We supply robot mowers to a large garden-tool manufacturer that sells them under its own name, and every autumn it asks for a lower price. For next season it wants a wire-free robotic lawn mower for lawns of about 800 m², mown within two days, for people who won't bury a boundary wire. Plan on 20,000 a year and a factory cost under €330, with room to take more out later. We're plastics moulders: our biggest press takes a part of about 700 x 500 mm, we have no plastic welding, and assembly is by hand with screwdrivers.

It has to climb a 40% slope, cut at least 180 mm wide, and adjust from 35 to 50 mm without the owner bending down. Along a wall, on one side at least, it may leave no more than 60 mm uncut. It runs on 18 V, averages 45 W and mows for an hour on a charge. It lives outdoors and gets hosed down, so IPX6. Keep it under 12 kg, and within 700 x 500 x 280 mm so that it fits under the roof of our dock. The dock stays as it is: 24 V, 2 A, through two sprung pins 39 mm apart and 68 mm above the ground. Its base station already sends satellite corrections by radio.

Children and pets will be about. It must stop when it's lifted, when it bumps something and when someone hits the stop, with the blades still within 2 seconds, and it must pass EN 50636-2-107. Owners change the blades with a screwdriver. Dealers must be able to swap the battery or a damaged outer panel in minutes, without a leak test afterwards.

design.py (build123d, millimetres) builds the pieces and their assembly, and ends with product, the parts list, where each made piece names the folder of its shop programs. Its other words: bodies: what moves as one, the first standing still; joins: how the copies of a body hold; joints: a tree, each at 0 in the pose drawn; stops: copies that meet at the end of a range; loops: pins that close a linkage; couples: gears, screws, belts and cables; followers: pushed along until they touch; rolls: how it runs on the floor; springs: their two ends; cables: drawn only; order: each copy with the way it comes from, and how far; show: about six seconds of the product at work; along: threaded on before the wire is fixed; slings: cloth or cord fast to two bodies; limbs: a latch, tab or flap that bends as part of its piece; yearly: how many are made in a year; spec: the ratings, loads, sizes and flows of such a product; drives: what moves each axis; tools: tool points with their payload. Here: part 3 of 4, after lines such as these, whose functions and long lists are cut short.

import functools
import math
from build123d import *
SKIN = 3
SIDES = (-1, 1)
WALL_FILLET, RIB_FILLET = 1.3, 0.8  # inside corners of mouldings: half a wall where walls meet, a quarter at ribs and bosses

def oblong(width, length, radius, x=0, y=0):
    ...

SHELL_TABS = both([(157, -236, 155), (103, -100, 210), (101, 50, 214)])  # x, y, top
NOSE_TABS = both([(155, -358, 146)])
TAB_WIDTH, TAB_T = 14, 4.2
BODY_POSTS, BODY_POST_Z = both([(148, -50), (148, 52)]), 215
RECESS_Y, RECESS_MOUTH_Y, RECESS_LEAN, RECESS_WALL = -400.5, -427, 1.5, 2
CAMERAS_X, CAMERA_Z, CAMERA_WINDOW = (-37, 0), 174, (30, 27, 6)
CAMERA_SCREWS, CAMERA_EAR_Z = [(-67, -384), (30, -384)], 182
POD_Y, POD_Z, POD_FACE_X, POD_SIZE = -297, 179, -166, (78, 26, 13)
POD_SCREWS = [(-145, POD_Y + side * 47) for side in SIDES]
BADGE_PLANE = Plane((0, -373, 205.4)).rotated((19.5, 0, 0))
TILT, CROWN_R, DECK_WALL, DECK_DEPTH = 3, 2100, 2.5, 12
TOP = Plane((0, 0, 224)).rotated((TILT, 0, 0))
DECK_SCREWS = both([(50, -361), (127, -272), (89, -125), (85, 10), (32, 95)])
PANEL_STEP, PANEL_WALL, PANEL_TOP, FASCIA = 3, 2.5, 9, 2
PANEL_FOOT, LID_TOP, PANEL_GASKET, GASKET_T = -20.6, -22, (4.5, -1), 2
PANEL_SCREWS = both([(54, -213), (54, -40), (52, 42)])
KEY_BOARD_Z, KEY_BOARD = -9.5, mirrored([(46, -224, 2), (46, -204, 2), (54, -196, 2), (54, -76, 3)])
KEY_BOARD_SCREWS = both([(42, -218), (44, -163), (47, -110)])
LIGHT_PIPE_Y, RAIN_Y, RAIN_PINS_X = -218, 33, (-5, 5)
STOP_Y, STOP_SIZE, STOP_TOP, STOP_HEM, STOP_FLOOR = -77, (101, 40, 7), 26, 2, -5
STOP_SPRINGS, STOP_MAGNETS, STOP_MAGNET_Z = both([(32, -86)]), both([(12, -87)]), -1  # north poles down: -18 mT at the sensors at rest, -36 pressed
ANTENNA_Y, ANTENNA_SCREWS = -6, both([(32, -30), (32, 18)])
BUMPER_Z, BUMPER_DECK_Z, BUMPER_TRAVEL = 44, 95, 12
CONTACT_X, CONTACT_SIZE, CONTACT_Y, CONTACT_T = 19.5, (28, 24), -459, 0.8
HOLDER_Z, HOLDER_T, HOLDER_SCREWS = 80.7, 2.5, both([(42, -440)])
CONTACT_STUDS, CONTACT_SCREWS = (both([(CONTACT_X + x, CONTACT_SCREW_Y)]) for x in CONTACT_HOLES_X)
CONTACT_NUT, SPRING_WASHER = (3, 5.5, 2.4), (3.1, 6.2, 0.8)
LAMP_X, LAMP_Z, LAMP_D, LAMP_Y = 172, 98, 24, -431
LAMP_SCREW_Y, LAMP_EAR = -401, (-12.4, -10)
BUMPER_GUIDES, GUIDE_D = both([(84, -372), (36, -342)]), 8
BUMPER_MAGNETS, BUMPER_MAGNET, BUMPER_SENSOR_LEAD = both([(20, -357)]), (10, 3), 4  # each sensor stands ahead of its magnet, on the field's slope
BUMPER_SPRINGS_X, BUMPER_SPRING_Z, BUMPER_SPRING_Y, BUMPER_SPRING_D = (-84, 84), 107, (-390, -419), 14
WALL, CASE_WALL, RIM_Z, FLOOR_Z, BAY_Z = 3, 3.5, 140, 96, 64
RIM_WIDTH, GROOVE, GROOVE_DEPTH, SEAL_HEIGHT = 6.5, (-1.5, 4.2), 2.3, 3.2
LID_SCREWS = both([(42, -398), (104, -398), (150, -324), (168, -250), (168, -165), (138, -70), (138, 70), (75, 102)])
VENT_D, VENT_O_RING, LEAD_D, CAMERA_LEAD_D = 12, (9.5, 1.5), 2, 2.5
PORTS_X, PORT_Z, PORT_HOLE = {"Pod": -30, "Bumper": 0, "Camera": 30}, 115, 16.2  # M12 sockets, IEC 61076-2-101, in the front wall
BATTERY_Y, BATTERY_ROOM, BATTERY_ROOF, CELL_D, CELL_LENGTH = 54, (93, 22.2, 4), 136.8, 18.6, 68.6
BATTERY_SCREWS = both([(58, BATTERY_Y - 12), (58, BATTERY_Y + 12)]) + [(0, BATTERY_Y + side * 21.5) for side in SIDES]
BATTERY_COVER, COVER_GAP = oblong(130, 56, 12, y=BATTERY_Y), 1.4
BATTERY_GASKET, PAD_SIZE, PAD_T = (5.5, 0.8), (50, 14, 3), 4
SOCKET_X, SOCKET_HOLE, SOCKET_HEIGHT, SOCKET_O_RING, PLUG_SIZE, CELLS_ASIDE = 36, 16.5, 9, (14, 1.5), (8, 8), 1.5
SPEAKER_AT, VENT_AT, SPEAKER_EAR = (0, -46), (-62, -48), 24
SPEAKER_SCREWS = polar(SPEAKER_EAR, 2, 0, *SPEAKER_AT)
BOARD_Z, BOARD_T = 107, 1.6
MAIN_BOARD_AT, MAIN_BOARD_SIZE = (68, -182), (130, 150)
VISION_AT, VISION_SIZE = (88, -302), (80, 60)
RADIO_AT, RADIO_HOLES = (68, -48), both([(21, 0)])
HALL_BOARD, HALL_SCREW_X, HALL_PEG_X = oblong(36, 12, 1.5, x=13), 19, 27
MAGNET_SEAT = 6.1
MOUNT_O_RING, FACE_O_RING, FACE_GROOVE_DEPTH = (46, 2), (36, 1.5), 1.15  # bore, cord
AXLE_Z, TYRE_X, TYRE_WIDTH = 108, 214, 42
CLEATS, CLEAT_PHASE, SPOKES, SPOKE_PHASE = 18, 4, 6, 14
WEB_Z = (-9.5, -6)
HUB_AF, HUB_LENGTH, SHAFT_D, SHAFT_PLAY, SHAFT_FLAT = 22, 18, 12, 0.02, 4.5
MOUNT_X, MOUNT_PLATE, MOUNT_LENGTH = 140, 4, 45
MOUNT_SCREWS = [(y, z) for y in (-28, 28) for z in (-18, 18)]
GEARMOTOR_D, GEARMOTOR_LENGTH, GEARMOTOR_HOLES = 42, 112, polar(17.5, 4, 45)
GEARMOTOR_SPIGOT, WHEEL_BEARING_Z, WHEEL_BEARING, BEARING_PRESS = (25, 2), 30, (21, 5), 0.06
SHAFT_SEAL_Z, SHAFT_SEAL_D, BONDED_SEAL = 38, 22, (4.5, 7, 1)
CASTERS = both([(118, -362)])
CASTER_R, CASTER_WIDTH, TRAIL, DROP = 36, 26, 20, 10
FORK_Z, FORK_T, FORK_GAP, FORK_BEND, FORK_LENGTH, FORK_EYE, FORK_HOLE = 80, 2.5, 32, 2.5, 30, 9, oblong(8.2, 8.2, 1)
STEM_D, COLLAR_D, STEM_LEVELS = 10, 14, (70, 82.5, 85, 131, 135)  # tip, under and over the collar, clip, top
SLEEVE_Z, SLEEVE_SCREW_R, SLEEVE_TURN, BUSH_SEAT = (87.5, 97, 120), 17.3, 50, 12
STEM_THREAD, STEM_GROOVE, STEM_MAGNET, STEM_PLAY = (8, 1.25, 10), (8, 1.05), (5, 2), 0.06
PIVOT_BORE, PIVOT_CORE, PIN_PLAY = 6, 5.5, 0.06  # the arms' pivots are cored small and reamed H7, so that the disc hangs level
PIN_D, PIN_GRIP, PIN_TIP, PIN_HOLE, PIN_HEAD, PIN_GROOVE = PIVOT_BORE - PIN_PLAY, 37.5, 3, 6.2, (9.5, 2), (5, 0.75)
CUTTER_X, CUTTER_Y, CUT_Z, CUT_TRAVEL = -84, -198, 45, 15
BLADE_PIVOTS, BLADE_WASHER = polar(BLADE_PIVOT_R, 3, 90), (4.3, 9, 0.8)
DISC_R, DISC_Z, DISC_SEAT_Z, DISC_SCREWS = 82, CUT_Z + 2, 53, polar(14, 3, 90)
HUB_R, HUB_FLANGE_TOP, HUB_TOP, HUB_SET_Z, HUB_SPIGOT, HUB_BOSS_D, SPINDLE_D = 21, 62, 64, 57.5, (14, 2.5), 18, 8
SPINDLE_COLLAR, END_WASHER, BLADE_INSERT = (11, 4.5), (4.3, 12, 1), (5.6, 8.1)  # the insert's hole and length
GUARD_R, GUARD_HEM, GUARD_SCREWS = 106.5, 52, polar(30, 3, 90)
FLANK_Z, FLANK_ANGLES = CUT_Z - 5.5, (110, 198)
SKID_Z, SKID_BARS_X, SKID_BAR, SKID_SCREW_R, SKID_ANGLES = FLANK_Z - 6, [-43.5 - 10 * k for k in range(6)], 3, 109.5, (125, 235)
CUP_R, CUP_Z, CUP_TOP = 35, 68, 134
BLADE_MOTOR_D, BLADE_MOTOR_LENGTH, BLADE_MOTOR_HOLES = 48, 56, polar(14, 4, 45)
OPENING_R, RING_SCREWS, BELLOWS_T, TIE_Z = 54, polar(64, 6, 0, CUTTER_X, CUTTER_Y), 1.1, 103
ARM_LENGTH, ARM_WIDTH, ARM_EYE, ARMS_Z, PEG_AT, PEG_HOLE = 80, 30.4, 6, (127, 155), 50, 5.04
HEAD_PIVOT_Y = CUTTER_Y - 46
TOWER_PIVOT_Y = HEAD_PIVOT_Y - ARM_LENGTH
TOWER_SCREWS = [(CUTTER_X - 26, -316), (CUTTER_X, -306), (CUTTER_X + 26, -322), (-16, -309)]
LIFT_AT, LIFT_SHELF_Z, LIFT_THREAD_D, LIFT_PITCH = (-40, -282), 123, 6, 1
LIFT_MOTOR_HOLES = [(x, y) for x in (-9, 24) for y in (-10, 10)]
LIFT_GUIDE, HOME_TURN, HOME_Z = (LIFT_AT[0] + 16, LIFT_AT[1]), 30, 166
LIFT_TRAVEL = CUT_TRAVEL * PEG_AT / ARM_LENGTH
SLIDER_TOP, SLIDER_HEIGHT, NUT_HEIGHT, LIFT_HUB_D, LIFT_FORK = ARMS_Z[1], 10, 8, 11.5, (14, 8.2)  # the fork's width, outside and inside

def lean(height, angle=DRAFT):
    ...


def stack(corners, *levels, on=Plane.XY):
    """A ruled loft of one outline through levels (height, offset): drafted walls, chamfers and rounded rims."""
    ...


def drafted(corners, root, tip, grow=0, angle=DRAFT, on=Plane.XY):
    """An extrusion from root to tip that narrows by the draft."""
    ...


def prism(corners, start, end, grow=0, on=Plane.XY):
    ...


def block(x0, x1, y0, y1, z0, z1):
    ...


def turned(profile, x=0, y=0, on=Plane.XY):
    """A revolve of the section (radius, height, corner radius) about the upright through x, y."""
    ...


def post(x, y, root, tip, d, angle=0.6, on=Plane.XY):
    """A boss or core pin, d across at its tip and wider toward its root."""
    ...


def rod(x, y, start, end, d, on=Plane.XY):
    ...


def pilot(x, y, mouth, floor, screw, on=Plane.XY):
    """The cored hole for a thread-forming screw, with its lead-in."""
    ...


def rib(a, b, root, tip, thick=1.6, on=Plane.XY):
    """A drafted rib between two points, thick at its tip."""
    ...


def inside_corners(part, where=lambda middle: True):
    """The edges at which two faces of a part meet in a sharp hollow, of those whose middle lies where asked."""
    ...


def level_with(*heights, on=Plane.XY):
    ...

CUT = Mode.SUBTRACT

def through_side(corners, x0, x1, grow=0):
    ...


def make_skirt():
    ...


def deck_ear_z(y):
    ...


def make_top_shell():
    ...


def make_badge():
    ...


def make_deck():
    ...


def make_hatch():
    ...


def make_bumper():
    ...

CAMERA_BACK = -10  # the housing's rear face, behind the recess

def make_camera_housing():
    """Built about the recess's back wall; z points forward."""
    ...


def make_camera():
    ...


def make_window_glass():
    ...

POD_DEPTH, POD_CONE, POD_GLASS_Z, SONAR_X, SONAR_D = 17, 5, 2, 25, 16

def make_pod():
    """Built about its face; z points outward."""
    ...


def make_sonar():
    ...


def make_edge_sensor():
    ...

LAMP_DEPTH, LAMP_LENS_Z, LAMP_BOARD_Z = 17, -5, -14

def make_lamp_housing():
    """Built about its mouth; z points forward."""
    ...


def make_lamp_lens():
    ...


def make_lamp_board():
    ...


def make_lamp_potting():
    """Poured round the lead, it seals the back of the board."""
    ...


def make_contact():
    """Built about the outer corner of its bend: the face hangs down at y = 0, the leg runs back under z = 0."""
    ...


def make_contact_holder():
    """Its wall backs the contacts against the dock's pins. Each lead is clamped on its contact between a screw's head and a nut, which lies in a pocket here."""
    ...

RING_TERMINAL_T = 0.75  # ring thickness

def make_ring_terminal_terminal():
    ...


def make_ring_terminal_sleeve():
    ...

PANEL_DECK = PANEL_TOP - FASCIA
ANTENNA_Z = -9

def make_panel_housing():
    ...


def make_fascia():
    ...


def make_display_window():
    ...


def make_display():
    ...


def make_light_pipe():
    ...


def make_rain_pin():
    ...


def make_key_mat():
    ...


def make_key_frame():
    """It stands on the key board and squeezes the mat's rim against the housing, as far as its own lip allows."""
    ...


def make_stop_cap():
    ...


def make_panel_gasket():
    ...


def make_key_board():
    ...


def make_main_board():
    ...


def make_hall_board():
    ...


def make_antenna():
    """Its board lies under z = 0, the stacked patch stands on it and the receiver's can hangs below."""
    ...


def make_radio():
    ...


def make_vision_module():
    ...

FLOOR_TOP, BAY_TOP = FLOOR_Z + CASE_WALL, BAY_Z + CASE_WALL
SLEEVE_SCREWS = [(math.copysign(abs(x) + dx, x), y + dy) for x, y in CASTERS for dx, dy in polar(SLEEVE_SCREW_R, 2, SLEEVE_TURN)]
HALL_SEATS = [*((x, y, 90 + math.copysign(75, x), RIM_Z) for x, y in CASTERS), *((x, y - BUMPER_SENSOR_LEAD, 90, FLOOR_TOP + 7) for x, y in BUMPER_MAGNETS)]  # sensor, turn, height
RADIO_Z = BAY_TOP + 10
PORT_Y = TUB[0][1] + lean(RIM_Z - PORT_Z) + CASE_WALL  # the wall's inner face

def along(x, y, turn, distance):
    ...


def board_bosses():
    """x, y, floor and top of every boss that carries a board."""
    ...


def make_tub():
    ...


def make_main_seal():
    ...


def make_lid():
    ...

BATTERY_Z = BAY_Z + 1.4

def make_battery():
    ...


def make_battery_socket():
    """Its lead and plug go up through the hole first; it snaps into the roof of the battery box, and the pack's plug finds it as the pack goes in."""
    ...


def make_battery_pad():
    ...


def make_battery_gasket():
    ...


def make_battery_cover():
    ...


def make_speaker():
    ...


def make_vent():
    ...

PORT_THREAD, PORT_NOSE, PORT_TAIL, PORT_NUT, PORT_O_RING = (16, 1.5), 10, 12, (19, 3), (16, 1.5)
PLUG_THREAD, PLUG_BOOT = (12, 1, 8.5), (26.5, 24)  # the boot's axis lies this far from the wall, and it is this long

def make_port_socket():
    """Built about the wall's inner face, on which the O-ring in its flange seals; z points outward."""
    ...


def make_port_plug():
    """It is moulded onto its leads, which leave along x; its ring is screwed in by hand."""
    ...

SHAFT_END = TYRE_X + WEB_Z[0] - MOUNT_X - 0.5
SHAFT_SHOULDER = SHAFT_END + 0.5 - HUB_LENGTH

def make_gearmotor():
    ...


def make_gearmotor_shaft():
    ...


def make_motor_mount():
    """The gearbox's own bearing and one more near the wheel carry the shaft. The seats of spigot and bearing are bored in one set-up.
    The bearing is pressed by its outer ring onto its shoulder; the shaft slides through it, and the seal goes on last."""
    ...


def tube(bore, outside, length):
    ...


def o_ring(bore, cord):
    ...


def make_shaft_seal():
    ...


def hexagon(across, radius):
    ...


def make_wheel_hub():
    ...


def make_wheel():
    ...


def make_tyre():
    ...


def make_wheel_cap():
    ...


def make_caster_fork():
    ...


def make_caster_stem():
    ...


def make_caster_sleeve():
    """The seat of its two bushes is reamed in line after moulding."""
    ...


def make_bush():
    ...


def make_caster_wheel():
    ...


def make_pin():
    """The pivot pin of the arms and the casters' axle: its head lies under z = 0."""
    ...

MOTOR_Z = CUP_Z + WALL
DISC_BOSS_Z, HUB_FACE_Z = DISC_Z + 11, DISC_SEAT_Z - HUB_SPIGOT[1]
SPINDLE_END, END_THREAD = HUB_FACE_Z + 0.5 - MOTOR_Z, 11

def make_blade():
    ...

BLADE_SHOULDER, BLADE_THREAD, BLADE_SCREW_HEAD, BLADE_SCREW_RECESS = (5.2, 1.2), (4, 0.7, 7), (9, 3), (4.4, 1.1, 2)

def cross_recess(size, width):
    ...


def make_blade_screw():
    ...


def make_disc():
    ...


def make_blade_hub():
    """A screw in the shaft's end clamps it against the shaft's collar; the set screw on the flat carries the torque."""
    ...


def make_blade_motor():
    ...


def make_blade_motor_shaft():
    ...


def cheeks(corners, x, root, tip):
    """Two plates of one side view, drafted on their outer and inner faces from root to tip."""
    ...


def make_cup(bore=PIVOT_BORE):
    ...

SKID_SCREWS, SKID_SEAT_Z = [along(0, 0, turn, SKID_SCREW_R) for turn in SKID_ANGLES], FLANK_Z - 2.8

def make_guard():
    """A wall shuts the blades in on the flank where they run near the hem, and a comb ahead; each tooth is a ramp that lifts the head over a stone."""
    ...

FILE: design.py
def make_skid():
    """A grate under the blades as far as a finger reaches from the hem; grass rises between its bars, and its rim is a ramp."""
    r, chord = GUARD_R, SKID_BARS_X[0] + SKID_BAR / 2
    with BuildPart() as skid:
        add(turned([(r - 4.6, FLANK_Z), (r, FLANK_Z), (r - 0.1, FLANK_Z - 1), (r - 2.8, SKID_Z), (r - 4.4, SKID_Z)]) & drafted(oblong(r, 3 * r, 0, chord - r / 2), FLANK_Z, SKID_Z - 1, 0.3))
        bars = [rib((x, -r), (x, r), FLANK_Z, SKID_Z, SKID_BAR) for x in SKID_BARS_X] + [rib((SKID_BARS_X[0], 0), (-r, 0), FLANK_Z, SKID_Z, SKID_BAR)]
        add([bar & rod(0, 0, SKID_Z, FLANK_Z, 2 * (r - 3.5)) for bar in bars])
        add([turned([(0, SKID_Z), (4.9, SKID_Z), (6, FLANK_Z - 2), (6.1, FLANK_Z), (0, FLANK_Z)], x, y) for x, y in SKID_SCREWS])
        add([post(x, y, SKID_Z - 1, SKID_SEAT_Z, 7.4) for x, y in SKID_SCREWS] + [rod(x, y, SKID_Z, FLANK_Z + 1, 3.9) for x, y in SKID_SCREWS], mode=CUT)
    return skid.part


def bellows_section():
    t, sleeve, outer, fold, bend = BELLOWS_T, CUP_R - 0.2, OPENING_R - 1, 85, 7.6
    return [(OPENING_R + 6, FLOOR_TOP), (OPENING_R + 6, FLOOR_TOP + 2), (outer - t, FLOOR_TOP + 2, 1.5), (outer - t - 0.6, fold + t, bend - t), (sleeve + t + 1.5, fold + t, bend - t), (sleeve + t + 0.4, TIE_Z - 5),
            (sleeve + t + 0.3, TIE_Z + 5), (sleeve, TIE_Z + 5), (sleeve, TIE_Z - 5), (sleeve + 1.5, fold, bend), (outer - 0.6, fold, bend), (outer, FLOOR_TOP)]


def make_bellows():
    """In 40 Shore A, so that the head's own weight rolls it to the lowest cut, on a slope too."""
    with BuildPart() as bellows:
        add(turned(bellows_section()))
    return bellows.part


def make_bellows_tie():
    r = CUP_R + BELLOWS_T
    with BuildPart() as tie:
        add([turned([(r, -2.4), (r + 1.3, -2.4), (r + 1.3, 2.4), (r, 2.4)]), block(-4, 4, r + 0.5, r + 6, -3.8, 3.8)])
    return tie.part


RING_R_OUT, RING_TOP = 68.5, FLOOR_TOP + 4.3


def make_clamp_ring():
    with BuildPart() as ring:
        add(turned([(OPENING_R + 0.5, FLOOR_TOP + 1.6), (OPENING_R + 6.5, FLOOR_TOP + 1.6), (OPENING_R + 6.6, FLOOR_TOP), (RING_R_OUT, FLOOR_TOP), (RING_R_OUT - 0.1, RING_TOP), (OPENING_R + 0.6, RING_TOP, 1)]))
        add([post(x - CUTTER_X, y - CUTTER_Y, RING_TOP + 1, FLOOR_TOP - 1, 3.9) for x, y in RING_SCREWS], mode=CUT)
    return ring.part


def make_arm(bore=PIVOT_BORE):
    """Built from its pivot on the tower along +y."""
    half = ARM_WIDTH / 2
    side_view = [(-ARM_EYE, -ARM_EYE, 5.9), (ARM_LENGTH + ARM_EYE, -ARM_EYE, 5.9), (ARM_LENGTH + ARM_EYE, ARM_EYE, 5.9), (-ARM_EYE, ARM_EYE, 5.9)]
    with BuildPart() as arm:
        for side in SIDES:
            add(through_side(side_view, side * (half - 5), side * (half + 1)) & stack(oblong(3.6, 200, 0, side * (half - 1.8)), (-7, -0.08), (0, 0), (7, -0.08)))
        add([block(1 - half, half - 1, 24, PEG_AT - 3, -1.2, 1.2), rod(PEG_AT, 0, 1 - half, half - 1, 9.6, on=Plane.YZ)])
        add([rod(y, 0, -20, 20, bore, on=Plane.YZ) for y in (0, ARM_LENGTH)] + [rod(PEG_AT, 0, -20, 20, PEG_HOLE, on=Plane.YZ)], mode=CUT)
    return arm.part


SHELF_Y = -302
TOWER_BASE = [(CUTTER_X - 32, -340, 4), (-52, -340, 4), (-48, -321, 4), (-8, -321, 4), (-8, SHELF_Y + 1), (CUTTER_X - 32, SHELF_Y + 1, 4)]
SHELF = [(-62, SHELF_Y), (-10.5, SHELF_Y), (-10.5, -265, 4), (-62, -265, 4)]
HOME_AT = along(*LIFT_GUIDE, HOME_TURN + 180, HALL_SCREW_X)


def make_tower(bore=PIVOT_BORE):
    base, shelf, (x, y) = FLOOR_TOP + WALL, LIFT_SHELF_Z + WALL, LIFT_AT
    with BuildPart() as tower:
        add(drafted(TOWER_BASE, FLOOR_TOP, base))
        add(cheeks([(TOWER_PIVOT_Y - 14, base - 1), (TOWER_PIVOT_Y - 10, ARMS_Z[1] + 7, 5), (TOWER_PIVOT_Y + 7, ARMS_Z[1] + 7, 6), (TOWER_PIVOT_Y + 18, base - 1)], CUTTER_X, base - 1, ARMS_Z[1] + 8))
        add(rib((CUTTER_X - 17, TOWER_PIVOT_Y - 8.6), (CUTTER_X + 17, TOWER_PIVOT_Y - 8.6), base - 1, ARMS_Z[1] - 8, 2))
        add(drafted(SHELF, shelf, LIFT_SHELF_Z))
        add(through_side([(SHELF_Y - 1.5, FLOOR_TOP), (SHELF_Y + 1.3, FLOOR_TOP), (SHELF_Y + 1.6, shelf), (SHELF_Y - 1.2, shelf)], x - 30, x + 40) & drafted(oblong(55.4, 20, 0, x + 3.7, SHELF_Y), FLOOR_TOP, shelf + 1, angle=0.6))
        add([rib((x + dx, -302), (x + dx, -316), base - 1, LIFT_SHELF_Z - 2, 2) for dx in (-10, 14)])
        on_base = inside_corners(tower.part, lambda p: p.Z > base - 0.1 and p.Y < SHELF_Y - 1 and p.X < -10 and not level_with(LIFT_SHELF_Z - 2)(p))
        under_shelf = inside_corners(tower.part, lambda p: level_with(LIFT_SHELF_Z)(p) and abs(p.X - x) < 10)
        fillet(on_base + under_shelf, WALL_FILLET)
        add([post(*LIFT_GUIDE, shelf - 1, HOME_Z, 7), post(x, y, shelf - 1, SLIDER_TOP - SLIDER_HEIGHT - NUT_HEIGHT - LIFT_TRAVEL - 0.3, 14)])
        peg = along(*HOME_AT, HOME_TURN, HALL_PEG_X)
        add([post(*peg, shelf - 1, HOME_Z, 3.4), post(*peg, HOME_Z, HOME_Z + 2.5, 2), rib(LIFT_GUIDE, peg, shelf - 1, HOME_Z - 0.5, 1.4)])
        fillet(inside_corners(tower.part, lambda p: p.Y > SHELF_Y + 5 and p.Z < HOME_Z - 1), 0.5)
        add([rod(TOWER_PIVOT_Y, z, CUTTER_X - 25, CUTTER_X + 22, bore, on=Plane.YZ) for z in ARMS_Z], mode=CUT)
        add([post(x, y, 140, LIFT_SHELF_Z - 1, 7), pilot(*LIFT_GUIDE, HOME_Z, HOME_Z - 15, 2.9), post(*LIFT_GUIDE, LIFT_SHELF_Z - 1, HOME_Z - 19, 3.6)], mode=CUT)
        add([rod(x + dx, y + dy, LIFT_SHELF_Z - 1, shelf + 1, 3.4) for dx, dy in LIFT_MOTOR_HOLES] + [rod(*at, FLOOR_TOP - 1, base + 1, 4.6) for at in TOWER_SCREWS], mode=CUT)
    return tower.part


LIFT_SCREW_TOP = 164


def make_lift_motor():
    """Its gearbox hangs under z = 0, with the motor and its pulse sensor along +x."""
    with BuildPart() as motor:
        add([prism(oblong(46, 32, 2, x=8), 0, -22), rod(5, -11.5, 31, 62, 22.6, on=Plane.YZ), rod(5, -11.5, 62, 71, 20, on=Plane.YZ)])
        add([rod(0, 0, 1, -15.5, 6.2), *(rod(x, y, 1, -7, 3) for x, y in LIFT_MOTOR_HOLES)], mode=CUT)
    return motor.part


def make_lift_screw():
    with BuildPart() as screw:
        add(turned([(0, -15), (3, -15), (3, LIFT_SCREW_TOP - LIFT_SHELF_Z - 0.6), (2.4, LIFT_SCREW_TOP - LIFT_SHELF_Z), (0, LIFT_SCREW_TOP - LIFT_SHELF_Z)]))
    return screw.part


def slider_slot(start=-14):
    return through_side(oblong(7, 5.2, 2.5, TOWER_PIVOT_Y + PEG_AT - LIFT_AT[1] - 0.45), start, -8.4)


GUIDE_X = LIFT_GUIDE[0] - LIFT_AT[0]


def fork_slot():
    return prism(oblong(14, LIFT_FORK[1], 4, GUIDE_X + 2.7), -WALL - 1, 1)


def make_lift_nut():
    """Built about the screw, under z = 0. Its own fork round the guide keeps it from turning, however far the slider floats."""
    half = LIFT_FORK[0] / 2
    with BuildPart() as nut:
        add([drafted([(-half, -half, 6.5), (GUIDE_X + 2, -half, 1), (GUIDE_X + 2, half, 1), (-half, half, 6.5)], 0, -WALL), post(0, 0, -1, -NUT_HEIGHT, LIFT_HUB_D)])
        add([rod(0, 0, 1, -NUT_HEIGHT - 1, LIFT_THREAD_D), fork_slot()], mode=CUT)
    return nut.part


def make_slider():
    """Built about the screw, under z = 0. It rests on the nut and is free to rise; it has a slot for the arm's peg, a fork round the guide and a magnet."""
    half, magnet, peg = LIFT_FORK[0] / 2, (HOME_AT[0] - LIFT_AT[0], HOME_AT[1] - LIFT_AT[1]), TOWER_PIVOT_Y + PEG_AT - LIFT_AT[1]
    with BuildPart() as slider:
        add(drafted([(-8, -16, 4), (8, -16, 4), (8, -half, 2), (GUIDE_X + 2, -half, 1), (GUIDE_X + 2, half, 1), (6, half, 2), (-2, peg + 5, 2), (-8, peg + 5)], 0, -WALL))
        add([post(0, 0, -1, -SLIDER_HEIGHT, LIFT_HUB_D), post(*magnet, -1, -4.6, 9)])
        add(stack(oblong(6, 11.6, 0.8, -10.2, peg - 0.3), (-4.8, -0.08), (0, 0), (4.8, -0.08)))
        add([post(0, 0, -SLIDER_HEIGHT - 1, 1, LIFT_THREAD_D + 0.25), rod(*magnet, 1, -3, MAGNET_SEAT), fork_slot()], mode=CUT)
        add(slider_slot(), mode=CUT)
    return slider.part


# ---------------------------------------------------------------- standard parts
def pan_screw(d, length, head, height, pointed=False):
    tip = (0.8 * d, 0.1 * d) if pointed else (0.12 * d, 0.38 * d)
    with BuildPart() as screw:
        add(turned([(0, -length), (tip[1], -length), (d / 2, tip[0] - length), (d / 2, 0), (head / 2, 0), (head / 2, 0.5 * height), (0.32 * head, height), (0, height)]))
        add(prism(cross_recess(0.55 * head, 0.13 * head), 0.4 * height, height + 1), mode=CUT)
    return screw.part


def tapping_screw(d, length):
    return pan_screw(d, length, 1.9 * d, 0.83 * d, True)


def socket_screw(d, length, head, height, key, crown_d=None):
    with BuildPart() as screw:
        add(turned([(0, -length), (0.39 * d, -length), (d / 2, 0.12 * d - length), (d / 2, 0), (head / 2, 0), (head / 2, height * (0.3 if crown_d else 0.9)), ((crown_d or 0.9 * head) / 2, height), (0, height)]))
        add(prism(hexagon(key, 0), 0.4 * height, height + 1), mode=CUT)
    return screw.part


def make_set_screw():
    with BuildPart() as screw:
        add(turned([(0, -16), (1.55, -16), (2, -15.5), (2, 0), (0, 0)]))
        add(prism(hexagon(2, 0), -2, 1), mode=CUT)
    return screw.part


def hexagon_nut(d, across, height):
    with BuildPart() as nut:
        add(prism(hexagon(across, 0), 0, height))
        Hole(d / 2)
    return nut.part


def make_lock_nut():
    with BuildPart() as nut:
        add([prism(hexagon(13, 0), 0, 6.8), turned([(0, 6.8), (6.1, 6.8), (6.1, 8.2), (5.2, 9.2), (0, 9.2)])])
        Hole(STEM_THREAD[0] / 2)
    return nut.part


def e_clip(groove, outside, thick):
    with BuildPart() as clip:
        with BuildSketch():
            Circle(outside / 2)
            Circle(groove / 2, mode=CUT)
            Rectangle(outside, 0.82 * groove, align=(Align.MIN, Align.CENTER), mode=CUT)
        extrude(amount=thick)
    return clip.part


def disc_of(d, thick):
    with BuildPart() as disc:
        Cylinder(d / 2, thick, align=(Align.CENTER, Align.CENTER, Align.MIN))
    return disc.part


def make_peg():
    with BuildPart() as peg:
        add(turned([(0, 0), (2, 0), (2.5, 0.5), (2.5, 49.5), (2, 50), (0, 50)]))
    return peg.part


def make_blade_insert():
    return tube(BLADE_THREAD[0], BLADE_INSERT[0] + 0.08, BLADE_INSERT[1])  # its knurl, 6.3 across, is melted into the hole's wall


# wire, outside diameter, active coils, free length and fitted length
RELIEF_ENDS = ((CUTTER_X, TOWER_PIVOT_Y, ARMS_Z[1]), (CUTTER_X, HEAD_PIVOT_Y, ARMS_Z[0]))
SPRINGS = {
    "caster": (0.8, 15, 5, 25, SLEEVE_Z[1] - 1 - SLEEVE_Z[0]),  # soft enough to stay pressed home on the steepest climb
    "bumper": (1.6, BUMPER_SPRING_D, 6, 31, BUMPER_SPRING_Y[0] - BUMPER_SPRING_Y[1]),  # the pair rises from 20 to 140 N and takes 0.96 J of the mower's 1.1; the wheels brake the rest
    "stop": (0.6, 7.6, 12, 38, STOP_TOP - 2.4 - STOP_FLOOR),
    "relief": (0.7, 8, 60, 56, round(math.dist(*RELIEF_ENDS) - PIN_D, 1)),  # light, since the bellows carries half of the head at the lowest cut
}


def spring(name):
    wire, outside, _, _, fitted = SPRINGS[name]
    return tube(outside - 2 * wire, outside, fitted)


def make_caster_spring():
    return spring("caster")


def make_bumper_spring():
    return spring("bumper")


def make_stop_spring():
    return spring("stop")


def make_relief_spring():
    return spring("relief")


# ---------------------------------------------------------------- places
UP, DOWN, AHEAD, ASTERN, LEFT, RIGHT = [0, 0, 1], [0, 0, -1], [0, -1, 0], [0, 1, 0], [1, 0, 0], [-1, 0, 0]
PANEL_UP, PANEL_DOWN = list(TOP.z_dir), list(-TOP.z_dir)


def facing(point, way):
    return Plane(point, z_dir=way).location


def axle(side, x):
    return Plane((side * x, 0, AXLE_Z), x_dir=(0, side, 0), z_dir=(side, 0, 0)).location


def forward(x, y, z):
    return Plane((x, y, z), x_dir=(1, 0, 0), z_dir=AHEAD).location


def world(place, *point):
    return [round(v, 2) for v in (place * Pos(*point)).position]


FLIP = Rot(180, 0, 0)
PANEL_AT = TOP.location
MOUNTS = [axle(side, MOUNT_X) for side in SIDES]
SHAFTS = [place * Rot(0, 0, SPOKE_PHASE) for place in MOUNTS]
WHEELS = [axle(side, TYRE_X) * Rot(0, 0, SPOKE_PHASE) for side in SIDES]
SWIVELS = [Pos(x, y) for x, y in CASTERS]
SLEEVES = [Pos(x, y) * Rot(0, 0, math.copysign(SLEEVE_TURN, x)) for x, y in CASTERS]
CUTTER = Pos(CUTTER_X, CUTTER_Y)
BLADES = [CUTTER * Pos(x, y, CUT_Z) * Rot(0, 0, math.degrees(math.atan2(y, x))) for x, y in BLADE_PIVOTS]
ARM_PINS = [(CUTTER_X, y, z) for z in ARMS_Z for y in (TOWER_PIVOT_Y, HEAD_PIVOT_Y)]
PINS = [Plane((x + PIN_GRIP / 2, y, z), x_dir=DOWN, z_dir=RIGHT).location for x, y, z in ARM_PINS + [(x, y + TRAIL, CASTER_R) for x, y in CASTERS]]
HALLS = [Pos(x, y, z) * Rot(0, 0, turn) for x, y, turn, z in HALL_SEATS + [(*HOME_AT, HOME_TURN, HOME_Z)]]
CAMERA_AT = Plane((0, RECESS_Y, CAMERA_Z), x_dir=(1, 0, 0), z_dir=AHEAD).location
POD_AT = Plane((POD_FACE_X, POD_Y, POD_Z), x_dir=AHEAD, z_dir=RIGHT).location
LAMPS = [forward(side * LAMP_X, LAMP_Y, LAMP_Z) for side in SIDES]

CONTACTS = [Pos(side * CONTACT_X, CONTACT_Y, HOLDER_Z + CONTACT_T) for side in SIDES]
TERMINALS = [Pos(x, y, HOLDER_Z + CONTACT_T) * Rot(0, 0, 90) for x, y in CONTACT_STUDS]
PORT_OUT = Vector(0, -1, -lean(1)).normalized()
PORTS = {name: Plane((x, PORT_Y, PORT_Z), x_dir=way, z_dir=PORT_OUT).location for (name, x), way in zip(PORTS_X.items(), (RIGHT, PORT_OUT.cross(Vector(RIGHT)), LEFT))}
LIFT_MOTOR_AT, SLIDER_AT = Pos(*LIFT_AT, LIFT_SHELF_Z), Pos(*LIFT_AT, SLIDER_TOP)
PEG_END = (CUTTER_X - ARM_WIDTH / 2 + 0.5, TOWER_PIVOT_Y + PEG_AT, ARMS_Z[1])
MAIN_BOARD_PLACE, VISION_PLACE, RADIO_PLACE = Pos(*MAIN_BOARD_AT, BOARD_Z), Pos(*VISION_AT, BOARD_Z), Pos(*RADIO_AT, RADIO_Z)
RELIEF_WAY = (Vector(RELIEF_ENDS[1]) - Vector(RELIEF_ENDS[0])).normalized()
RELIEF_HOOKS = [Vector(RELIEF_ENDS[0]) + RELIEF_WAY * (PIN_D / 2), Vector(RELIEF_ENDS[1]) - RELIEF_WAY * (PIN_D / 2)]

# Screws by job, in the order in which they are numbered. Every metric screw, here and on wheels, hub and blades, has a locking patch on its thread.
SCREWS = {
    "Housing screw": {  # 4.2 x 13
        "lid": [Pos(x, y, RIM_Z + WALL) for x, y in LID_SCREWS],
        "right mount": [MOUNTS[0] * Pos(x, y, MOUNT_PLATE) for x, y in MOUNT_SCREWS],
        "left mount": [MOUNTS[1] * Pos(x, y, MOUNT_PLATE) for x, y in MOUNT_SCREWS],
        "sleeves": [Pos(x, y, FLOOR_Z - WALL) * FLIP for x, y in SLEEVE_SCREWS],
        "shell": [Pos(x, y, z - TAB_T) * FLIP for x, y, z in SHELL_TABS],
        "posts": [Pos(x, y, BODY_POST_Z - WALL) * FLIP for x, y in BODY_POSTS],
        "tower": [Pos(x, y, FLOOR_TOP + WALL) for x, y in TOWER_SCREWS],
        "guides": [Pos(x, y, BUMPER_DECK_Z - SKIN - 1.5) * FLIP for x, y in BUMPER_GUIDES],
        "battery": [Pos(x, y, BAY_Z - COVER_GAP - WALL) * FLIP for x, y in BATTERY_SCREWS],
    },
    "Nose screw": {"nose": [Pos(x, y, RIM_Z - WALL) * FLIP for x, y, _ in NOSE_TABS]},  # 4.2 x 19
    "Trim screw": {  # 3.5 x 9.5
        "deck": [Pos(x, y, deck_ear_z(y) - DECK_WALL) * FLIP for x, y in DECK_SCREWS],
        "lamps": [Pos(side * LAMP_X, LAMP_SCREW_Y, LAMP_Z + LAMP_EAR[0]) * FLIP for side in SIDES],
        "holder": [Pos(x, y, HOLDER_Z - HOLDER_T) * FLIP for x, y in HOLDER_SCREWS],
    },
    "Long trim screw": {  # 3.5 x 13
        "cameras": [Pos(x, y, CAMERA_EAR_Z - 3) * FLIP for x, y in CAMERA_SCREWS],
        "pod": [Pos(x, y, POD_Z - 1.5) * FLIP for x, y in POD_SCREWS],
        "panel": [PANEL_AT * Pos(x, y, LID_TOP - CASE_WALL) * FLIP for x, y in PANEL_SCREWS],
        "ring": [Pos(x, y, RING_TOP) for x, y in RING_SCREWS],
        "guard": [CUTTER * Pos(x, y, CUP_Z - WALL) * FLIP for x, y in GUARD_SCREWS],
        "skid": [CUTTER * Pos(x, y, SKID_SEAT_Z) * FLIP for x, y in SKID_SCREWS],
    },
    "Board screw": {  # 2.9 x 9.5
        "boards": [Pos(x, y, top + BOARD_T) for x, y, _, top in board_bosses()],
        "speaker": [Pos(x, y, BAY_TOP + 1.6) for x, y in SPEAKER_SCREWS],
        "home": [Pos(*LIFT_GUIDE, HOME_Z + BOARD_T)],
        "keys": [PANEL_AT * Pos(x, y, KEY_BOARD_Z - BOARD_T) * FLIP for x, y in KEY_BOARD_SCREWS],
        "antenna": [PANEL_AT * Pos(x, y, ANTENNA_Z - BOARD_T) * FLIP for x, y in ANTENNA_SCREWS],
        "contacts": [Pos(x, y, HOLDER_Z + CONTACT_T) for x, y in CONTACT_SCREWS],
    },
    "Terminal screw": {"terminals": [place * Pos(0, 0, RING_TERMINAL_T + SPRING_WASHER[2]) for place in TERMINALS]},  # the joint is sealed with contact grease
    "Camera screw": {"lenses": [CAMERA_AT * Pos(x + side * 13, 0, CAMERA_BACK - 4.5) * FLIP for x in CAMERAS_X for side in SIDES]},
    "Gearmotor screw": {f"{name} motor": [place * Pos(x, y, MOUNT_PLATE + BONDED_SEAL[2]) for x, y in GEARMOTOR_HOLES] for name, place in zip(("right", "left"), MOUNTS)},
    "Motor screw": {
        "blade motor": [CUTTER * Pos(x, y, CUP_Z) * FLIP for x, y in BLADE_MOTOR_HOLES],
        "lift motor": [LIFT_MOTOR_AT * Pos(x, y, WALL) for x, y in LIFT_MOTOR_HOLES],
    },
    "Disc screw": {"disc": [CUTTER * Pos(x, y, DISC_SEAT_Z - WALL) * FLIP for x, y in DISC_SCREWS], "hub": [CUTTER * Pos(0, 0, HUB_FACE_Z - END_WASHER[2]) * FLIP]},
}


def copies(shape, places):
    return [place * shape for place in places]


def driven_in(name, shape):
    return copies(shape, [place for job in SCREWS[name].values() for place in job])


def screws(job):
    """The names of one job's screws."""
    name = next(name for name, jobs in SCREWS.items() if job in jobs)
    owners = [key for key, places in SCREWS[name].items() for _ in places]
    return [f"{name}-{k + 1}" for k, owner in enumerate(owners) if owner == job]


if __name__ == "__main__":
    assembly = Compound(children=[
        make_tub(),  # Tub-1
        make_lid(),  # Lid-1
        Pos(0, 0, RIM_Z - GROOVE_DEPTH) * make_main_seal(),  # Main seal-1
        make_skirt(),  # Skirt-1
        make_top_shell(),  # Top shell-1
        make_deck(),  # Deck-1
        make_hatch(),  # Hatch-1
        BADGE_PLANE.location * make_badge(),  # Badge-1
        CAMERA_AT * make_camera_housing(),  # Camera housing-1
        *copies(make_camera(), [CAMERA_AT * Pos(x, 0, CAMERA_BACK - 3) for x in CAMERAS_X]),  # Camera
        *copies(make_window_glass(), [*(CAMERA_AT * Pos(x, 0, -8.4) for x in CAMERAS_X), POD_AT * Pos(0, 0, POD_GLASS_Z)]),  # Window glass
        POD_AT * make_pod(),  # Pod-1
        *copies(make_sonar(), [POD_AT * Pos(side * SONAR_X, 0) for side in SIDES]),  # Sonar
        POD_AT * Pos(0, 0, POD_GLASS_Z - 0.1) * make_edge_sensor(),  # Edge sensor-1
        make_bumper(),  # Bumper-1
        *copies(make_bumper_spring(), [facing((x, BUMPER_SPRING_Y[0], BUMPER_SPRING_Z), AHEAD) for x in BUMPER_SPRINGS_X]),  # Bumper spring
        *copies(tube(4.3, 16, 1.2), [Pos(x, y, BUMPER_DECK_Z - SKIN - 1.5) for x, y in BUMPER_GUIDES]),  # Guide washer
        *copies(make_lamp_housing(), LAMPS),  # Lamp housing
        *copies(make_lamp_lens(), [place * Pos(0, 0, LAMP_LENS_Z) for place in LAMPS]),  # Lamp lens
        *copies(make_lamp_board(), [place * Pos(0, 0, LAMP_BOARD_Z) for place in LAMPS]),  # Lamp board
        *copies(make_lamp_potting(), LAMPS),  # Lamp potting
        make_contact_holder(),  # Contact holder-1
        *copies(make_contact(), CONTACTS),  # Contact
        *copies(make_ring_terminal_terminal(), TERMINALS),  # Ring terminal
        *copies(make_ring_terminal_sleeve(), TERMINALS),  # Terminal sleeve
        *copies(tube(*SPRING_WASHER), [place * Pos(0, 0, RING_TERMINAL_T) for place in TERMINALS]),  # Terminal washer
        *copies(hexagon_nut(*CONTACT_NUT), [Pos(x, y, HOLDER_Z - CONTACT_NUT[2]) for x, y in CONTACT_STUDS]),  # Terminal nut
        PANEL_AT * make_panel_housing(),  # Panel housing-1
        PANEL_AT * Pos(0, 0, LID_TOP) * make_panel_gasket(),  # Panel gasket-1
        PANEL_AT * make_fascia(),  # Fascia-1
        PANEL_AT * Pos(0, 0, PANEL_DECK) * make_display_window(),  # Display window-1
        PANEL_AT * make_display(),  # Display-1
        PANEL_AT * Pos(0, LIGHT_PIPE_Y, PANEL_DECK) * make_light_pipe(),  # Light pipe-1
        *copies(make_rain_pin(), [PANEL_AT * Pos(x, RAIN_Y, PANEL_TOP + 0.3) for x in RAIN_PINS_X]),  # Rain pin
        PANEL_AT * make_key_mat(),  # Key mat-1
        PANEL_AT * make_key_frame(),  # Key frame-1
        PANEL_AT * Pos(0, 0, KEY_BOARD_Z - BOARD_T) * make_key_board(),  # Key board-1
        PANEL_AT * make_stop_cap(),  # Stop cap-1
        *copies(make_stop_spring(), [PANEL_AT * Pos(x, y, STOP_FLOOR) for x, y in STOP_SPRINGS]),  # Stop spring
        PANEL_AT * Pos(0, ANTENNA_Y, ANTENNA_Z) * make_antenna(),  # Satellite receiver-1
        *copies(disc_of(6, 3), [*(PANEL_AT * Pos(x, y, STOP_MAGNET_Z) for x, y in STOP_MAGNETS), Pos(*HOME_AT, SLIDER_TOP - 3)]),  # Magnet
        *copies(disc_of(*BUMPER_MAGNET), [Pos(x, y, BUMPER_DECK_Z - 3.2) for x, y in BUMPER_MAGNETS]),  # Bumper magnet
        MAIN_BOARD_PLACE * make_main_board(),  # Main board-1
        *copies(make_hall_board(), HALLS),  # Hall board
        VISION_PLACE * make_vision_module(),  # Vision module-1
        RADIO_PLACE * make_radio(),  # Radio-1
        Pos(*SPEAKER_AT, BAY_TOP) * FLIP * make_speaker(),  # Speaker-1
        Pos(*VENT_AT, BAY_Z) * FLIP * make_vent(),  # Vent-1
        Pos(*VENT_AT, BAY_Z + CASE_WALL / 2) * o_ring(*VENT_O_RING),  # Vent O-ring-1
        PORTS["Pod"] * make_port_socket(),  # Pod socket-1
        PORTS["Bumper"] * make_port_socket(),  # Bumper socket-1
        PORTS["Camera"] * make_port_socket(),  # Camera socket-1
        *copies(o_ring(*PORT_O_RING), [place * Pos(0, 0, -FACE_GROOVE_DEPTH / 2) for place in PORTS.values()]),  # Port O-ring
        *copies(hexagon_nut(PORT_THREAD[0], *PORT_NUT), [place * Pos(0, 0, CASE_WALL) for place in PORTS.values()]),  # Socket nut
        PORTS["Pod"] * make_port_plug(),  # Pod plug-1
        PORTS["Bumper"] * make_port_plug(),  # Bumper plug-1
        PORTS["Camera"] * make_port_plug(),  # Camera plug-1
        Pos(SOCKET_X, BATTERY_Y, BATTERY_ROOF) * make_battery_socket(),  # Battery socket-1
        Pos(SOCKET_X, BATTERY_Y, BATTERY_ROOF + WALL / 2) * o_ring(*SOCKET_O_RING),  # Socket O-ring-1
        Pos(0, BATTERY_Y - CELLS_ASIDE, BATTERY_Z) * make_battery(),  # Battery-1
        *copies(make_battery_pad(), [Pos(0, BATTERY_Y, BAY_Z - COVER_GAP), Pos(0, BATTERY_Y, BATTERY_ROOF - PAD_T)]),  # Battery pad
        Pos(0, 0, BAY_Z - COVER_GAP) * make_battery_gasket(),  # Battery gasket-1
        make_battery_cover(),  # Battery cover-1
        *copies(make_motor_mount(), MOUNTS),  # Motor mount
        *copies(make_gearmotor(), MOUNTS),  # Gearmotor
        *copies(make_gearmotor_shaft(), SHAFTS),  # Gearmotor shaft
        *copies(tube(15.3, *WHEEL_BEARING), [place * Pos(0, 0, WHEEL_BEARING_Z) for place in MOUNTS]),  # Bearing outer ring
        *copies(tube(SHAFT_D, 14.9, WHEEL_BEARING[1]), [place * Pos(0, 0, WHEEL_BEARING_Z) for place in MOUNTS]),  # Bearing inner ring
        *copies(make_shaft_seal(), [place * Pos(0, 0, MOUNT_LENGTH) * FLIP for place in MOUNTS]),  # Shaft seal
        *copies(o_ring(*MOUNT_O_RING), [place * Pos(0, 0, 0.75) for place in MOUNTS]),  # Mount O-ring
        *copies(o_ring(*FACE_O_RING), [Pos(x, y, z - FACE_GROOVE_DEPTH / 2) for x, y, z in ((*SPEAKER_AT, BAY_TOP), (CUTTER_X, CUTTER_Y, MOTOR_Z))]),  # Face O-ring
        *copies(tube(*BONDED_SEAL), [place * Pos(x, y, MOUNT_PLATE) for place in MOUNTS for x, y in GEARMOTOR_HOLES]),  # Bonded seal
        *copies(make_wheel_hub(), [place * Pos(0, 0, SHAFT_SHOULDER) for place in SHAFTS]),  # Wheel hub
        *copies(make_wheel(), WHEELS),  # Wheel
        *copies(make_tyre(), [place * Rot(0, 0, CLEAT_PHASE - SPOKE_PHASE) for place in WHEELS]),  # Tyre
        *copies(make_wheel_cap(), WHEELS),  # Wheel cap
        *copies(tube(6.4, 18, 1.6), [place * Pos(0, 0, WEB_Z[1]) for place in WHEELS]),  # Wheel washer
        *copies(socket_screw(6, 16, 10.5, 3.3, 4, 5.4), [place * Pos(0, 0, WEB_Z[1] + 1.6) for place in WHEELS]),  # Wheel screw
        *copies(make_caster_sleeve(), SLEEVES),  # Caster sleeve
        *copies(make_bush(), [place * seat for place in SWIVELS for seat in (Pos(0, 0, SLEEVE_Z[1]) * FLIP, Pos(0, 0, SLEEVE_Z[2]))]),  # Caster bush
        *copies(make_caster_stem(), SWIVELS),  # Caster stem
        *copies(disc_of(*STEM_MAGNET), [place * Pos(0, 0, STEM_LEVELS[4] - STEM_MAGNET[1]) for place in SWIVELS]),  # Stem magnet
        *copies(tube(10.2, 24, 2.5), [place * Pos(0, 0, STEM_LEVELS[2]) for place in SWIVELS]),  # Thrust washer
        *copies(make_caster_spring(), [place * Pos(0, 0, SLEEVE_Z[0]) for place in SWIVELS]),  # Caster spring
        *copies(e_clip(8, 16, 1), [place * Pos(0, 0, STEM_LEVELS[3]) for place in SWIVELS]),  # Stem clip
        *copies(make_caster_fork(), SWIVELS),  # Caster fork
        *copies(make_lock_nut(), [place * Pos(0, 0, FORK_Z) * FLIP for place in SWIVELS]),  # Stem nut
        *copies(make_caster_wheel(), [facing((x, y + TRAIL, CASTER_R), LEFT) for x, y in CASTERS]),  # Caster wheel
        *copies(make_pin(), PINS),  # Pin
        *copies(e_clip(5, 11, 0.7), [place * Pos(0, 0, PIN_GRIP + 0.02) for place in PINS]),  # Pin clip
        make_tower(),  # Tower-1
        LIFT_MOTOR_AT * make_lift_motor(),  # Lift motor-1
        LIFT_MOTOR_AT * make_lift_screw(),  # Lift screw-1
        SLIDER_AT * Pos(0, 0, -SLIDER_HEIGHT) * make_lift_nut(),  # Lift nut-1
        SLIDER_AT * make_slider(),  # Slider-1
        *copies(make_arm(), [Pos(CUTTER_X, TOWER_PIVOT_Y, z) for z in ARMS_Z]),  # Arm
        facing(PEG_END, LEFT) * make_peg(),  # Peg-1
        facing(RELIEF_HOOKS[0], RELIEF_WAY) * make_relief_spring(),  # Relief spring-1
        CUTTER * make_cup(),  # Cup-1
        CUTTER * make_bellows(),  # Bellows-1
        CUTTER * Pos(0, 0, TIE_Z) * make_bellows_tie(),  # Bellows tie-1
        CUTTER * make_clamp_ring(),  # Clamp ring-1
        CUTTER * Pos(0, 0, MOTOR_Z) * make_blade_motor(),  # Blade motor-1
        CUTTER * Pos(0, 0, MOTOR_Z) * make_blade_motor_shaft(),  # Blade motor shaft-1
        CUTTER * make_guard(),  # Guard-1
        CUTTER * make_skid(),  # Skid-1
        CUTTER * make_blade_hub(),  # Blade hub-1
        CUTTER * forward(0, -19.5, HUB_SET_Z) * make_set_screw(),  # Set screw-1
        CUTTER * Pos(0, 0, HUB_FACE_Z - END_WASHER[2]) * tube(*END_WASHER),  # End washer-1
        CUTTER * make_disc(),  # Disc-1
        *copies(make_blade_insert(), [CUTTER * Pos(x, y, DISC_Z) for x, y in BLADE_PIVOTS]),  # Blade insert
        *copies(tube(*BLADE_WASHER), [place * Pos(0, 0, BLADE_SHOULDER[1]) for place in BLADES]),  # Blade washer
        *copies(make_blade(), BLADES),  # Blade
        *copies(make_blade_screw(), [place * FLIP for place in BLADES]),  # Blade screw
        *driven_in("Housing screw", tapping_screw(4.2, 13)),  # Housing screw
        *driven_in("Nose screw", tapping_screw(4.2, 19)),  # Nose screw
        *driven_in("Trim screw", tapping_screw(3.5, 9.5)),  # Trim screw
        *driven_in("Long trim screw", tapping_screw(3.5, 13)),  # Long trim screw
        *driven_in("Board screw", tapping_screw(2.9, 9.5)),  # Board screw
        *driven_in("Terminal screw", pan_screw(3, 6, 5.6, 2.4)),  # Terminal screw
        *driven_in("Camera screw", tapping_screw(2.2, 6.5)),  # Camera screw
        *driven_in("Gearmotor screw", socket_screw(4, 12, 7, 4, 3)),  # Gearmotor screw
        *driven_in("Motor screw", pan_screw(3, 8, 5.6, 2.4)),  # Motor screw
        *driven_in("Disc screw", pan_screw(4, 10, 8, 3.1)),  # Disc screw
    ])


# ---------------------------------------------------------------- product
GREY, DARK, BLACK, RED = "#63656f plastic", "#45474f plastic", "#1d1e20 plastic", "#f4483f"
GEARMOTOR = "brushless planetary gear motor 42 mm, 18 V 22 W, 139:1, 45 rpm, 3.5 N m, Hall sensors"
BLADE_MOTOR = "brushless motor 48 mm, 18 V 50 W, 2800 rpm, 0.17 N m, two sealed 608-2RS bearings, Hall sensors, shaft with collar, flat and M4 end"
BEARING = "deep groove ball bearing 6801-2RS, 12 x 21 x 5"
TERMINAL = "crimp ring terminal M3, red, 0.5-1.5 mm2"
PORT_POLES = {"Pod": "8 poles, 2 A", "Bumper": "4 poles, 4 A", "Camera": "12 poles, 1.5 A"}  # no plug fits another's socket
LIFT_MOTOR = "worm gear motor 46 x 32, 18 V 3 W, 150 rpm, 0.12 N m, M6 screw shaft, pulse sensor"


def made(name, material, finish, **more):
    return {name: {"folder": name.lower().replace(" ", "_"), "material": material, "finish": finish, **more}}


def bought(name, what, material=None, finish=None, grams=None, **more):
    return {name: {"bought": what, **{key: v for key, v in (("material", material), ("finish", finish), ("grams", grams)) if v}, **more}}


def thread(d, pitch, start, end, male=False):
    return {"male": male, "d": d, "pitch": pitch, "from": list(start), "to": list(end)}


def all_of(name, count, first=1):
    return [f"{name}-{k}" for k in range(first, first + count)]


def put(names, way, travel=40, **more):
    return {"put": [names] if isinstance(names, str) else names, "from": way, "travel": travel, **more}


def start(name):
    return {"put": [name]}


def group(name, *steps):
    return {"group": name, "steps": list(steps)}


def plug_in(name):
    """From below, with the chassis shut."""
    return {"put": [f"{name} plug-1"], "path": [list(PORT_OUT * (PLUG_THREAD[2] + 1)), [0, 0, -90]]}


def hinge(name, on, moves, at, axis, **more):
    return {"name": name, "type": "hinge", "on": on, "moves": moves, "at": list(at), "axis": axis, **more}


PIECES = [
    made("Tub", "PP-GF30", BLACK), made("Lid", "PP-GF30", BLACK), made("Main seal", "foam", "black foam"),
    made("Skirt", "ASA", GREY), made("Top shell", "ASA", RED + " paint"), made("Deck", "ASA", "#80828d plastic"), made("Hatch", "ASA", "#80828d plastic"),
    made("Badge", "ASA", DARK), made("Camera housing", "ASA", BLACK), made("Pod", "ASA", "#303236 plastic"), made("Bumper", "ASA", GREY),
    made("Lamp housing", "PC", BLACK), made("Lamp lens", "PC", "clear"), made("Lamp board", "FR4", "white"),
    made("Contact holder", "PA6-GF30", BLACK), made("Contact", "phosphor bronze", "nickel"),
    made("Panel housing", "ASA", DARK), made("Fascia", "ASA", "#6d6f7a plastic"), made("Panel gasket", "foam", "black foam"),
    made("Display window", "PC", "clear"), made("Light pipe", "PC", "clear"), made("Rain pin", "stainless steel 304", "stainless steel"),
    made("Key mat", "silicone", "#787a85 rubber"), made("Key frame", "ASA", DARK), made("Stop cap", "ASA", RED + " plastic"),
    made("Key board", "FR4", "green"), made("Main board", "FR4", "green"), made("Hall board", "FR4", "green"),
    made("Battery pad", "foam", "black foam"), made("Battery gasket", "foam", "black foam"), made("Battery cover", "PP-GF30", BLACK),
    made("Motor mount", "PBT-GF30", BLACK), made("Wheel hub", "sintered stainless steel", "steel"),
    made("Wheel", "PP-GF30", "#80828d plastic"), made("Tyre", "TPE", "#232323 rubber"), made("Wheel cap", "ASA", "#80828d plastic"),
    made("Caster sleeve", "PA6-GF30", BLACK), made("Caster stem", "stainless steel 304", "stainless steel", threads=[thread(*STEM_THREAD[:2], (0, 0, STEM_LEVELS[0]), (0, 0, STEM_LEVELS[0] + STEM_THREAD[2]), True)]),
    made("Caster fork", "steel DC01", "zinc steel"), made("Caster wheel", "PA6", BLACK), made("Pin", "stainless steel 304", "stainless steel"),
    made("Tower", "PA6-GF30", BLACK), made("Slider", "PA6", "white plastic"), made("Arm", "PA6-GF30", DARK),
    made("Lift nut", "acetal (POM)", "white plastic", threads=[thread(LIFT_THREAD_D, LIFT_PITCH, (0, 0, 0), (0, 0, -NUT_HEIGHT))]),
    made("Cup", "PA6-GF30", BLACK), made("Bellows", "rubber EPDM", "black rubber"), made("Clamp ring", "PA6-GF30", BLACK), made("Guard", "PP-GF30", BLACK), made("Skid", "PP-GF30", BLACK),
    made("Blade hub", "aluminium 6061-T6", "aluminium"), made("Disc", "PA6-GF30", DARK), made("Blade", "stainless steel 420", "stainless steel"),
    made("Blade screw", "stainless steel 304", "stainless steel", threads=[thread(*BLADE_THREAD[:2], (0, 0, -BLADE_SHOULDER[1]), (0, 0, -BLADE_SHOULDER[1] - BLADE_THREAD[2]), True)]),
    *(made(name + " spring", "stainless steel 304", "stainless steel") for name in ("Caster", "Bumper", "Stop", "Relief")),
    bought("Gearmotor", GEARMOTOR, "steel", "zinc steel", 800, threads=[thread(4, 0.7, (x, y, 0), (x, y, -9)) for x, y in GEARMOTOR_HOLES]),
    bought("Gearmotor shaft", GEARMOTOR, "stainless steel 420", "steel", 70, threads=[thread(6, 1, (0, 0, SHAFT_END), (0, 0, SHAFT_END - 15))]),
    bought("Blade motor", BLADE_MOTOR, "steel", "zinc steel", 440, threads=[thread(3, 0.5, (x, y, 0), (x, y, 7)) for x, y in BLADE_MOTOR_HOLES]),
    bought("Blade motor shaft", BLADE_MOTOR, "stainless steel 420", "steel", 28, threads=[thread(4, 0.7, (0, 0, SPINDLE_END), (0, 0, SPINDLE_END + END_THREAD))]),
    bought("Lift motor", LIFT_MOTOR, "zinc", "zinc steel", 160, threads=[thread(3, 0.5, (x, y, 0), (x, y, -7)) for x, y in LIFT_MOTOR_HOLES]),
    bought("Lift screw", LIFT_MOTOR, "steel", "steel", 12, threads=[thread(LIFT_THREAD_D, LIFT_PITCH, (0, 0, 3), (0, 0, LIFT_SCREW_TOP - LIFT_SHELF_Z), True)]),
    bought("Battery", "lithium-ion pack 5S1P 18650, 18 V 3.5 Ah, 10 A, with protection board, thermistor and plug", "lithium cells", "blue plastic", 290),
    bought("Vision module", "vision and navigation computer module 5 V 4 W, Wi-Fi and Bluetooth, with heat sink", "aluminium", "black anodised aluminium", 110),
    bought("Satellite receiver", "RTK satellite receiver module 5 V 0.6 W with stacked patch antenna", "ceramic", "beige", 95),
    bought("Radio", "RTK data radio module 3.3 V 0.3 W with coil antenna", "FR4", "green", 12),
    bought("Camera", "sealed camera module 5 V 0.5 W, IP67, with lead", "plastic", BLACK, 12),
    bought("Edge sensor", "sealed optical edge sensor 12 mm, 5 V 0.2 W, with lead", "plastic", BLACK, 3),
    bought("Sonar", "sealed ultrasonic transducer 16 mm, 40 kHz, with driver and lead", "aluminium", "#8b8d92 paint", 6),
    bought("Lamp potting", "polyurethane potting resin", "resin", BLACK, 1.1),
    bought("Window glass", "coated glass window 11.8 x 1", "glass", "clear", 0.3),
    bought("Display", "monochrome graphic LCD 128 x 64, 3.3 V 0.1 W, with backlight", "glass", "#dfe2ee", 26),
    bought("Speaker", "waterproof flanged loudspeaker 40 x 5.5, 8 ohm, 1 W", "zinc steel", "zinc steel", 11),
    bought("Vent", "snap-in membrane breather vent 12 mm, IP67", "PA6", BLACK, 1.5), bought("Vent O-ring", "ORING 9.5x1.5"), bought("Port O-ring", "ORING 16x1.5"),
    bought("Battery socket", "snap-in blind-mate socket for a 16.5 mm hole, 3 poles, 15 A, potted, with lead", "PA6", BLACK, 4), bought("Socket O-ring", "ORING 14x1.5"),
    *(bought(f"{name} socket", f"sealed rear-mount M12 socket, {poles}, IP67, with leads", "PA6", BLACK, 8,
             threads=[thread(*PORT_THREAD, (0, 0, 0), (0, 0, PORT_NOSE), True), thread(*PLUG_THREAD[:2], (0, 0, PORT_NOSE), (0, 0, 1))]) for name, poles in PORT_POLES.items()),
    *(bought(f"{name} plug", f"sealed angled M12 plug, {poles}, IP67, moulded onto its leads", "TPU", BLACK, 9,
             threads=[thread(*PLUG_THREAD[:2], (0, 0, PORT_NOSE - PLUG_THREAD[2]), (0, 0, PORT_NOSE), True)]) for name, poles in PORT_POLES.items()),
    bought("Socket nut", "lock nut M16 x 1.5, 19 x 3, nickel-plated brass", "brass", "nickel", 2.8, threads=[thread(*PORT_THREAD, (0, 0, 0), (0, 0, PORT_NUT[1]))]),
    bought("Terminal screw", "ISO7045 M3x6"), bought("Terminal nut", "ISO4032 M3"),
    bought("Terminal washer", "spring lock washer M3, DIN 127 B, 3.1 x 6.2 x 0.8", "stainless steel 304", "stainless steel", 0.11),
    bought("Ring terminal", TERMINAL, "copper, tinned", "tin", 0.42), bought("Terminal sleeve", TERMINAL, "pvc", "red plastic", 0.08),
    bought("Bearing outer ring", BEARING, "steel", "steel", 4.2), bought("Bearing inner ring", BEARING, "steel", "steel", 1.8),
    bought("Shaft seal", "rotary shaft seal 12 x 22 x 7, type A, nbr", "rubber", "black rubber", 4.1), bought("Mount O-ring", "ORING 46x2"),
    bought("Face O-ring", "ORING 36x1.5"), bought("Bonded seal", "bonded seal M4, 4.5 x 7 x 1, nitrile", "stainless steel 304", "stainless steel", 0.13),
    bought("Caster bush", "flanged plain bush 10 x 12 x 7, flange 18, plastic", "filled pa6 with solid lubricant", "dark grey plastic", 0.56),
    bought("Thrust washer", "plastic thrust washer 10 x 24 x 2.5", "acetal", "white plastic", 1.3),
    bought("Wheel washer", "large or penny washer ISO7093 M6, 18 x 1.6, zinc steel", "zinc steel", "zinc steel", 2.8),
    bought("Guide washer", "large or penny washer M4, 16 x 1.2, zinc steel", "zinc steel", "zinc steel", 1.8),
    bought("End washer", "large or penny washer ISO7093 M4, 12 x 1, stainless steel", "stainless steel 304", "stainless steel", 0.8),
    bought("Blade insert", "knurled heat-set insert M4 x 8.1 for a 5.6 hole", "brass", "brass", 1, threads=[thread(*BLADE_THREAD[:2], (0, 0, 0), (0, 0, BLADE_INSERT[1]))]),
    bought("Bellows tie", "cable tie 4.8 x 300, nylon, 220 N", "PA6", BLACK, 2, flexible=True),
    bought("Magnet", "MAGNET 6x3"), bought("Bumper magnet", "MAGNET 10x3"), bought("Stem magnet", "MAGNET 5x2"),
    bought("Stem clip", "DIN6799 8", finish="stainless steel"), bought("Pin clip", "DIN6799 5", finish="stainless steel"),

    bought("Stem nut", "ISO7040 M8"), bought("Peg", "ISO2338 5x50"), bought("Blade washer", "ISO7089 M4"),
    bought("Set screw", "ISO4026 M4x16", finish="stainless steel"), bought("Wheel screw", "ISO7380 M6x16", finish="zinc steel"), bought("Gearmotor screw", "ISO4762 M4x12", finish="zinc steel"),
    bought("Motor screw", "ISO7045 M3x8"), bought("Disc screw", "ISO7045 M4x10"),
    bought("Housing screw", "TAPPING 4.2x13"), bought("Nose screw", "TAPPING 4.2x19"), bought("Trim screw", "TAPPING 3.5x9.5"),
    bought("Long trim screw", "TAPPING 3.5x13"), bought("Board screw", "TAPPING 2.9x9.5"), bought("Camera screw", "TAPPING 2.2x6.5"),
]
PAIR = (("right", 1, RIGHT, LEFT), ("left", 2, LEFT, RIGHT))  # name, copy, outward, inward
LIFT_TURN = 360 * LIFT_TRAVEL / LIFT_PITCH
STOP_SWING = 5
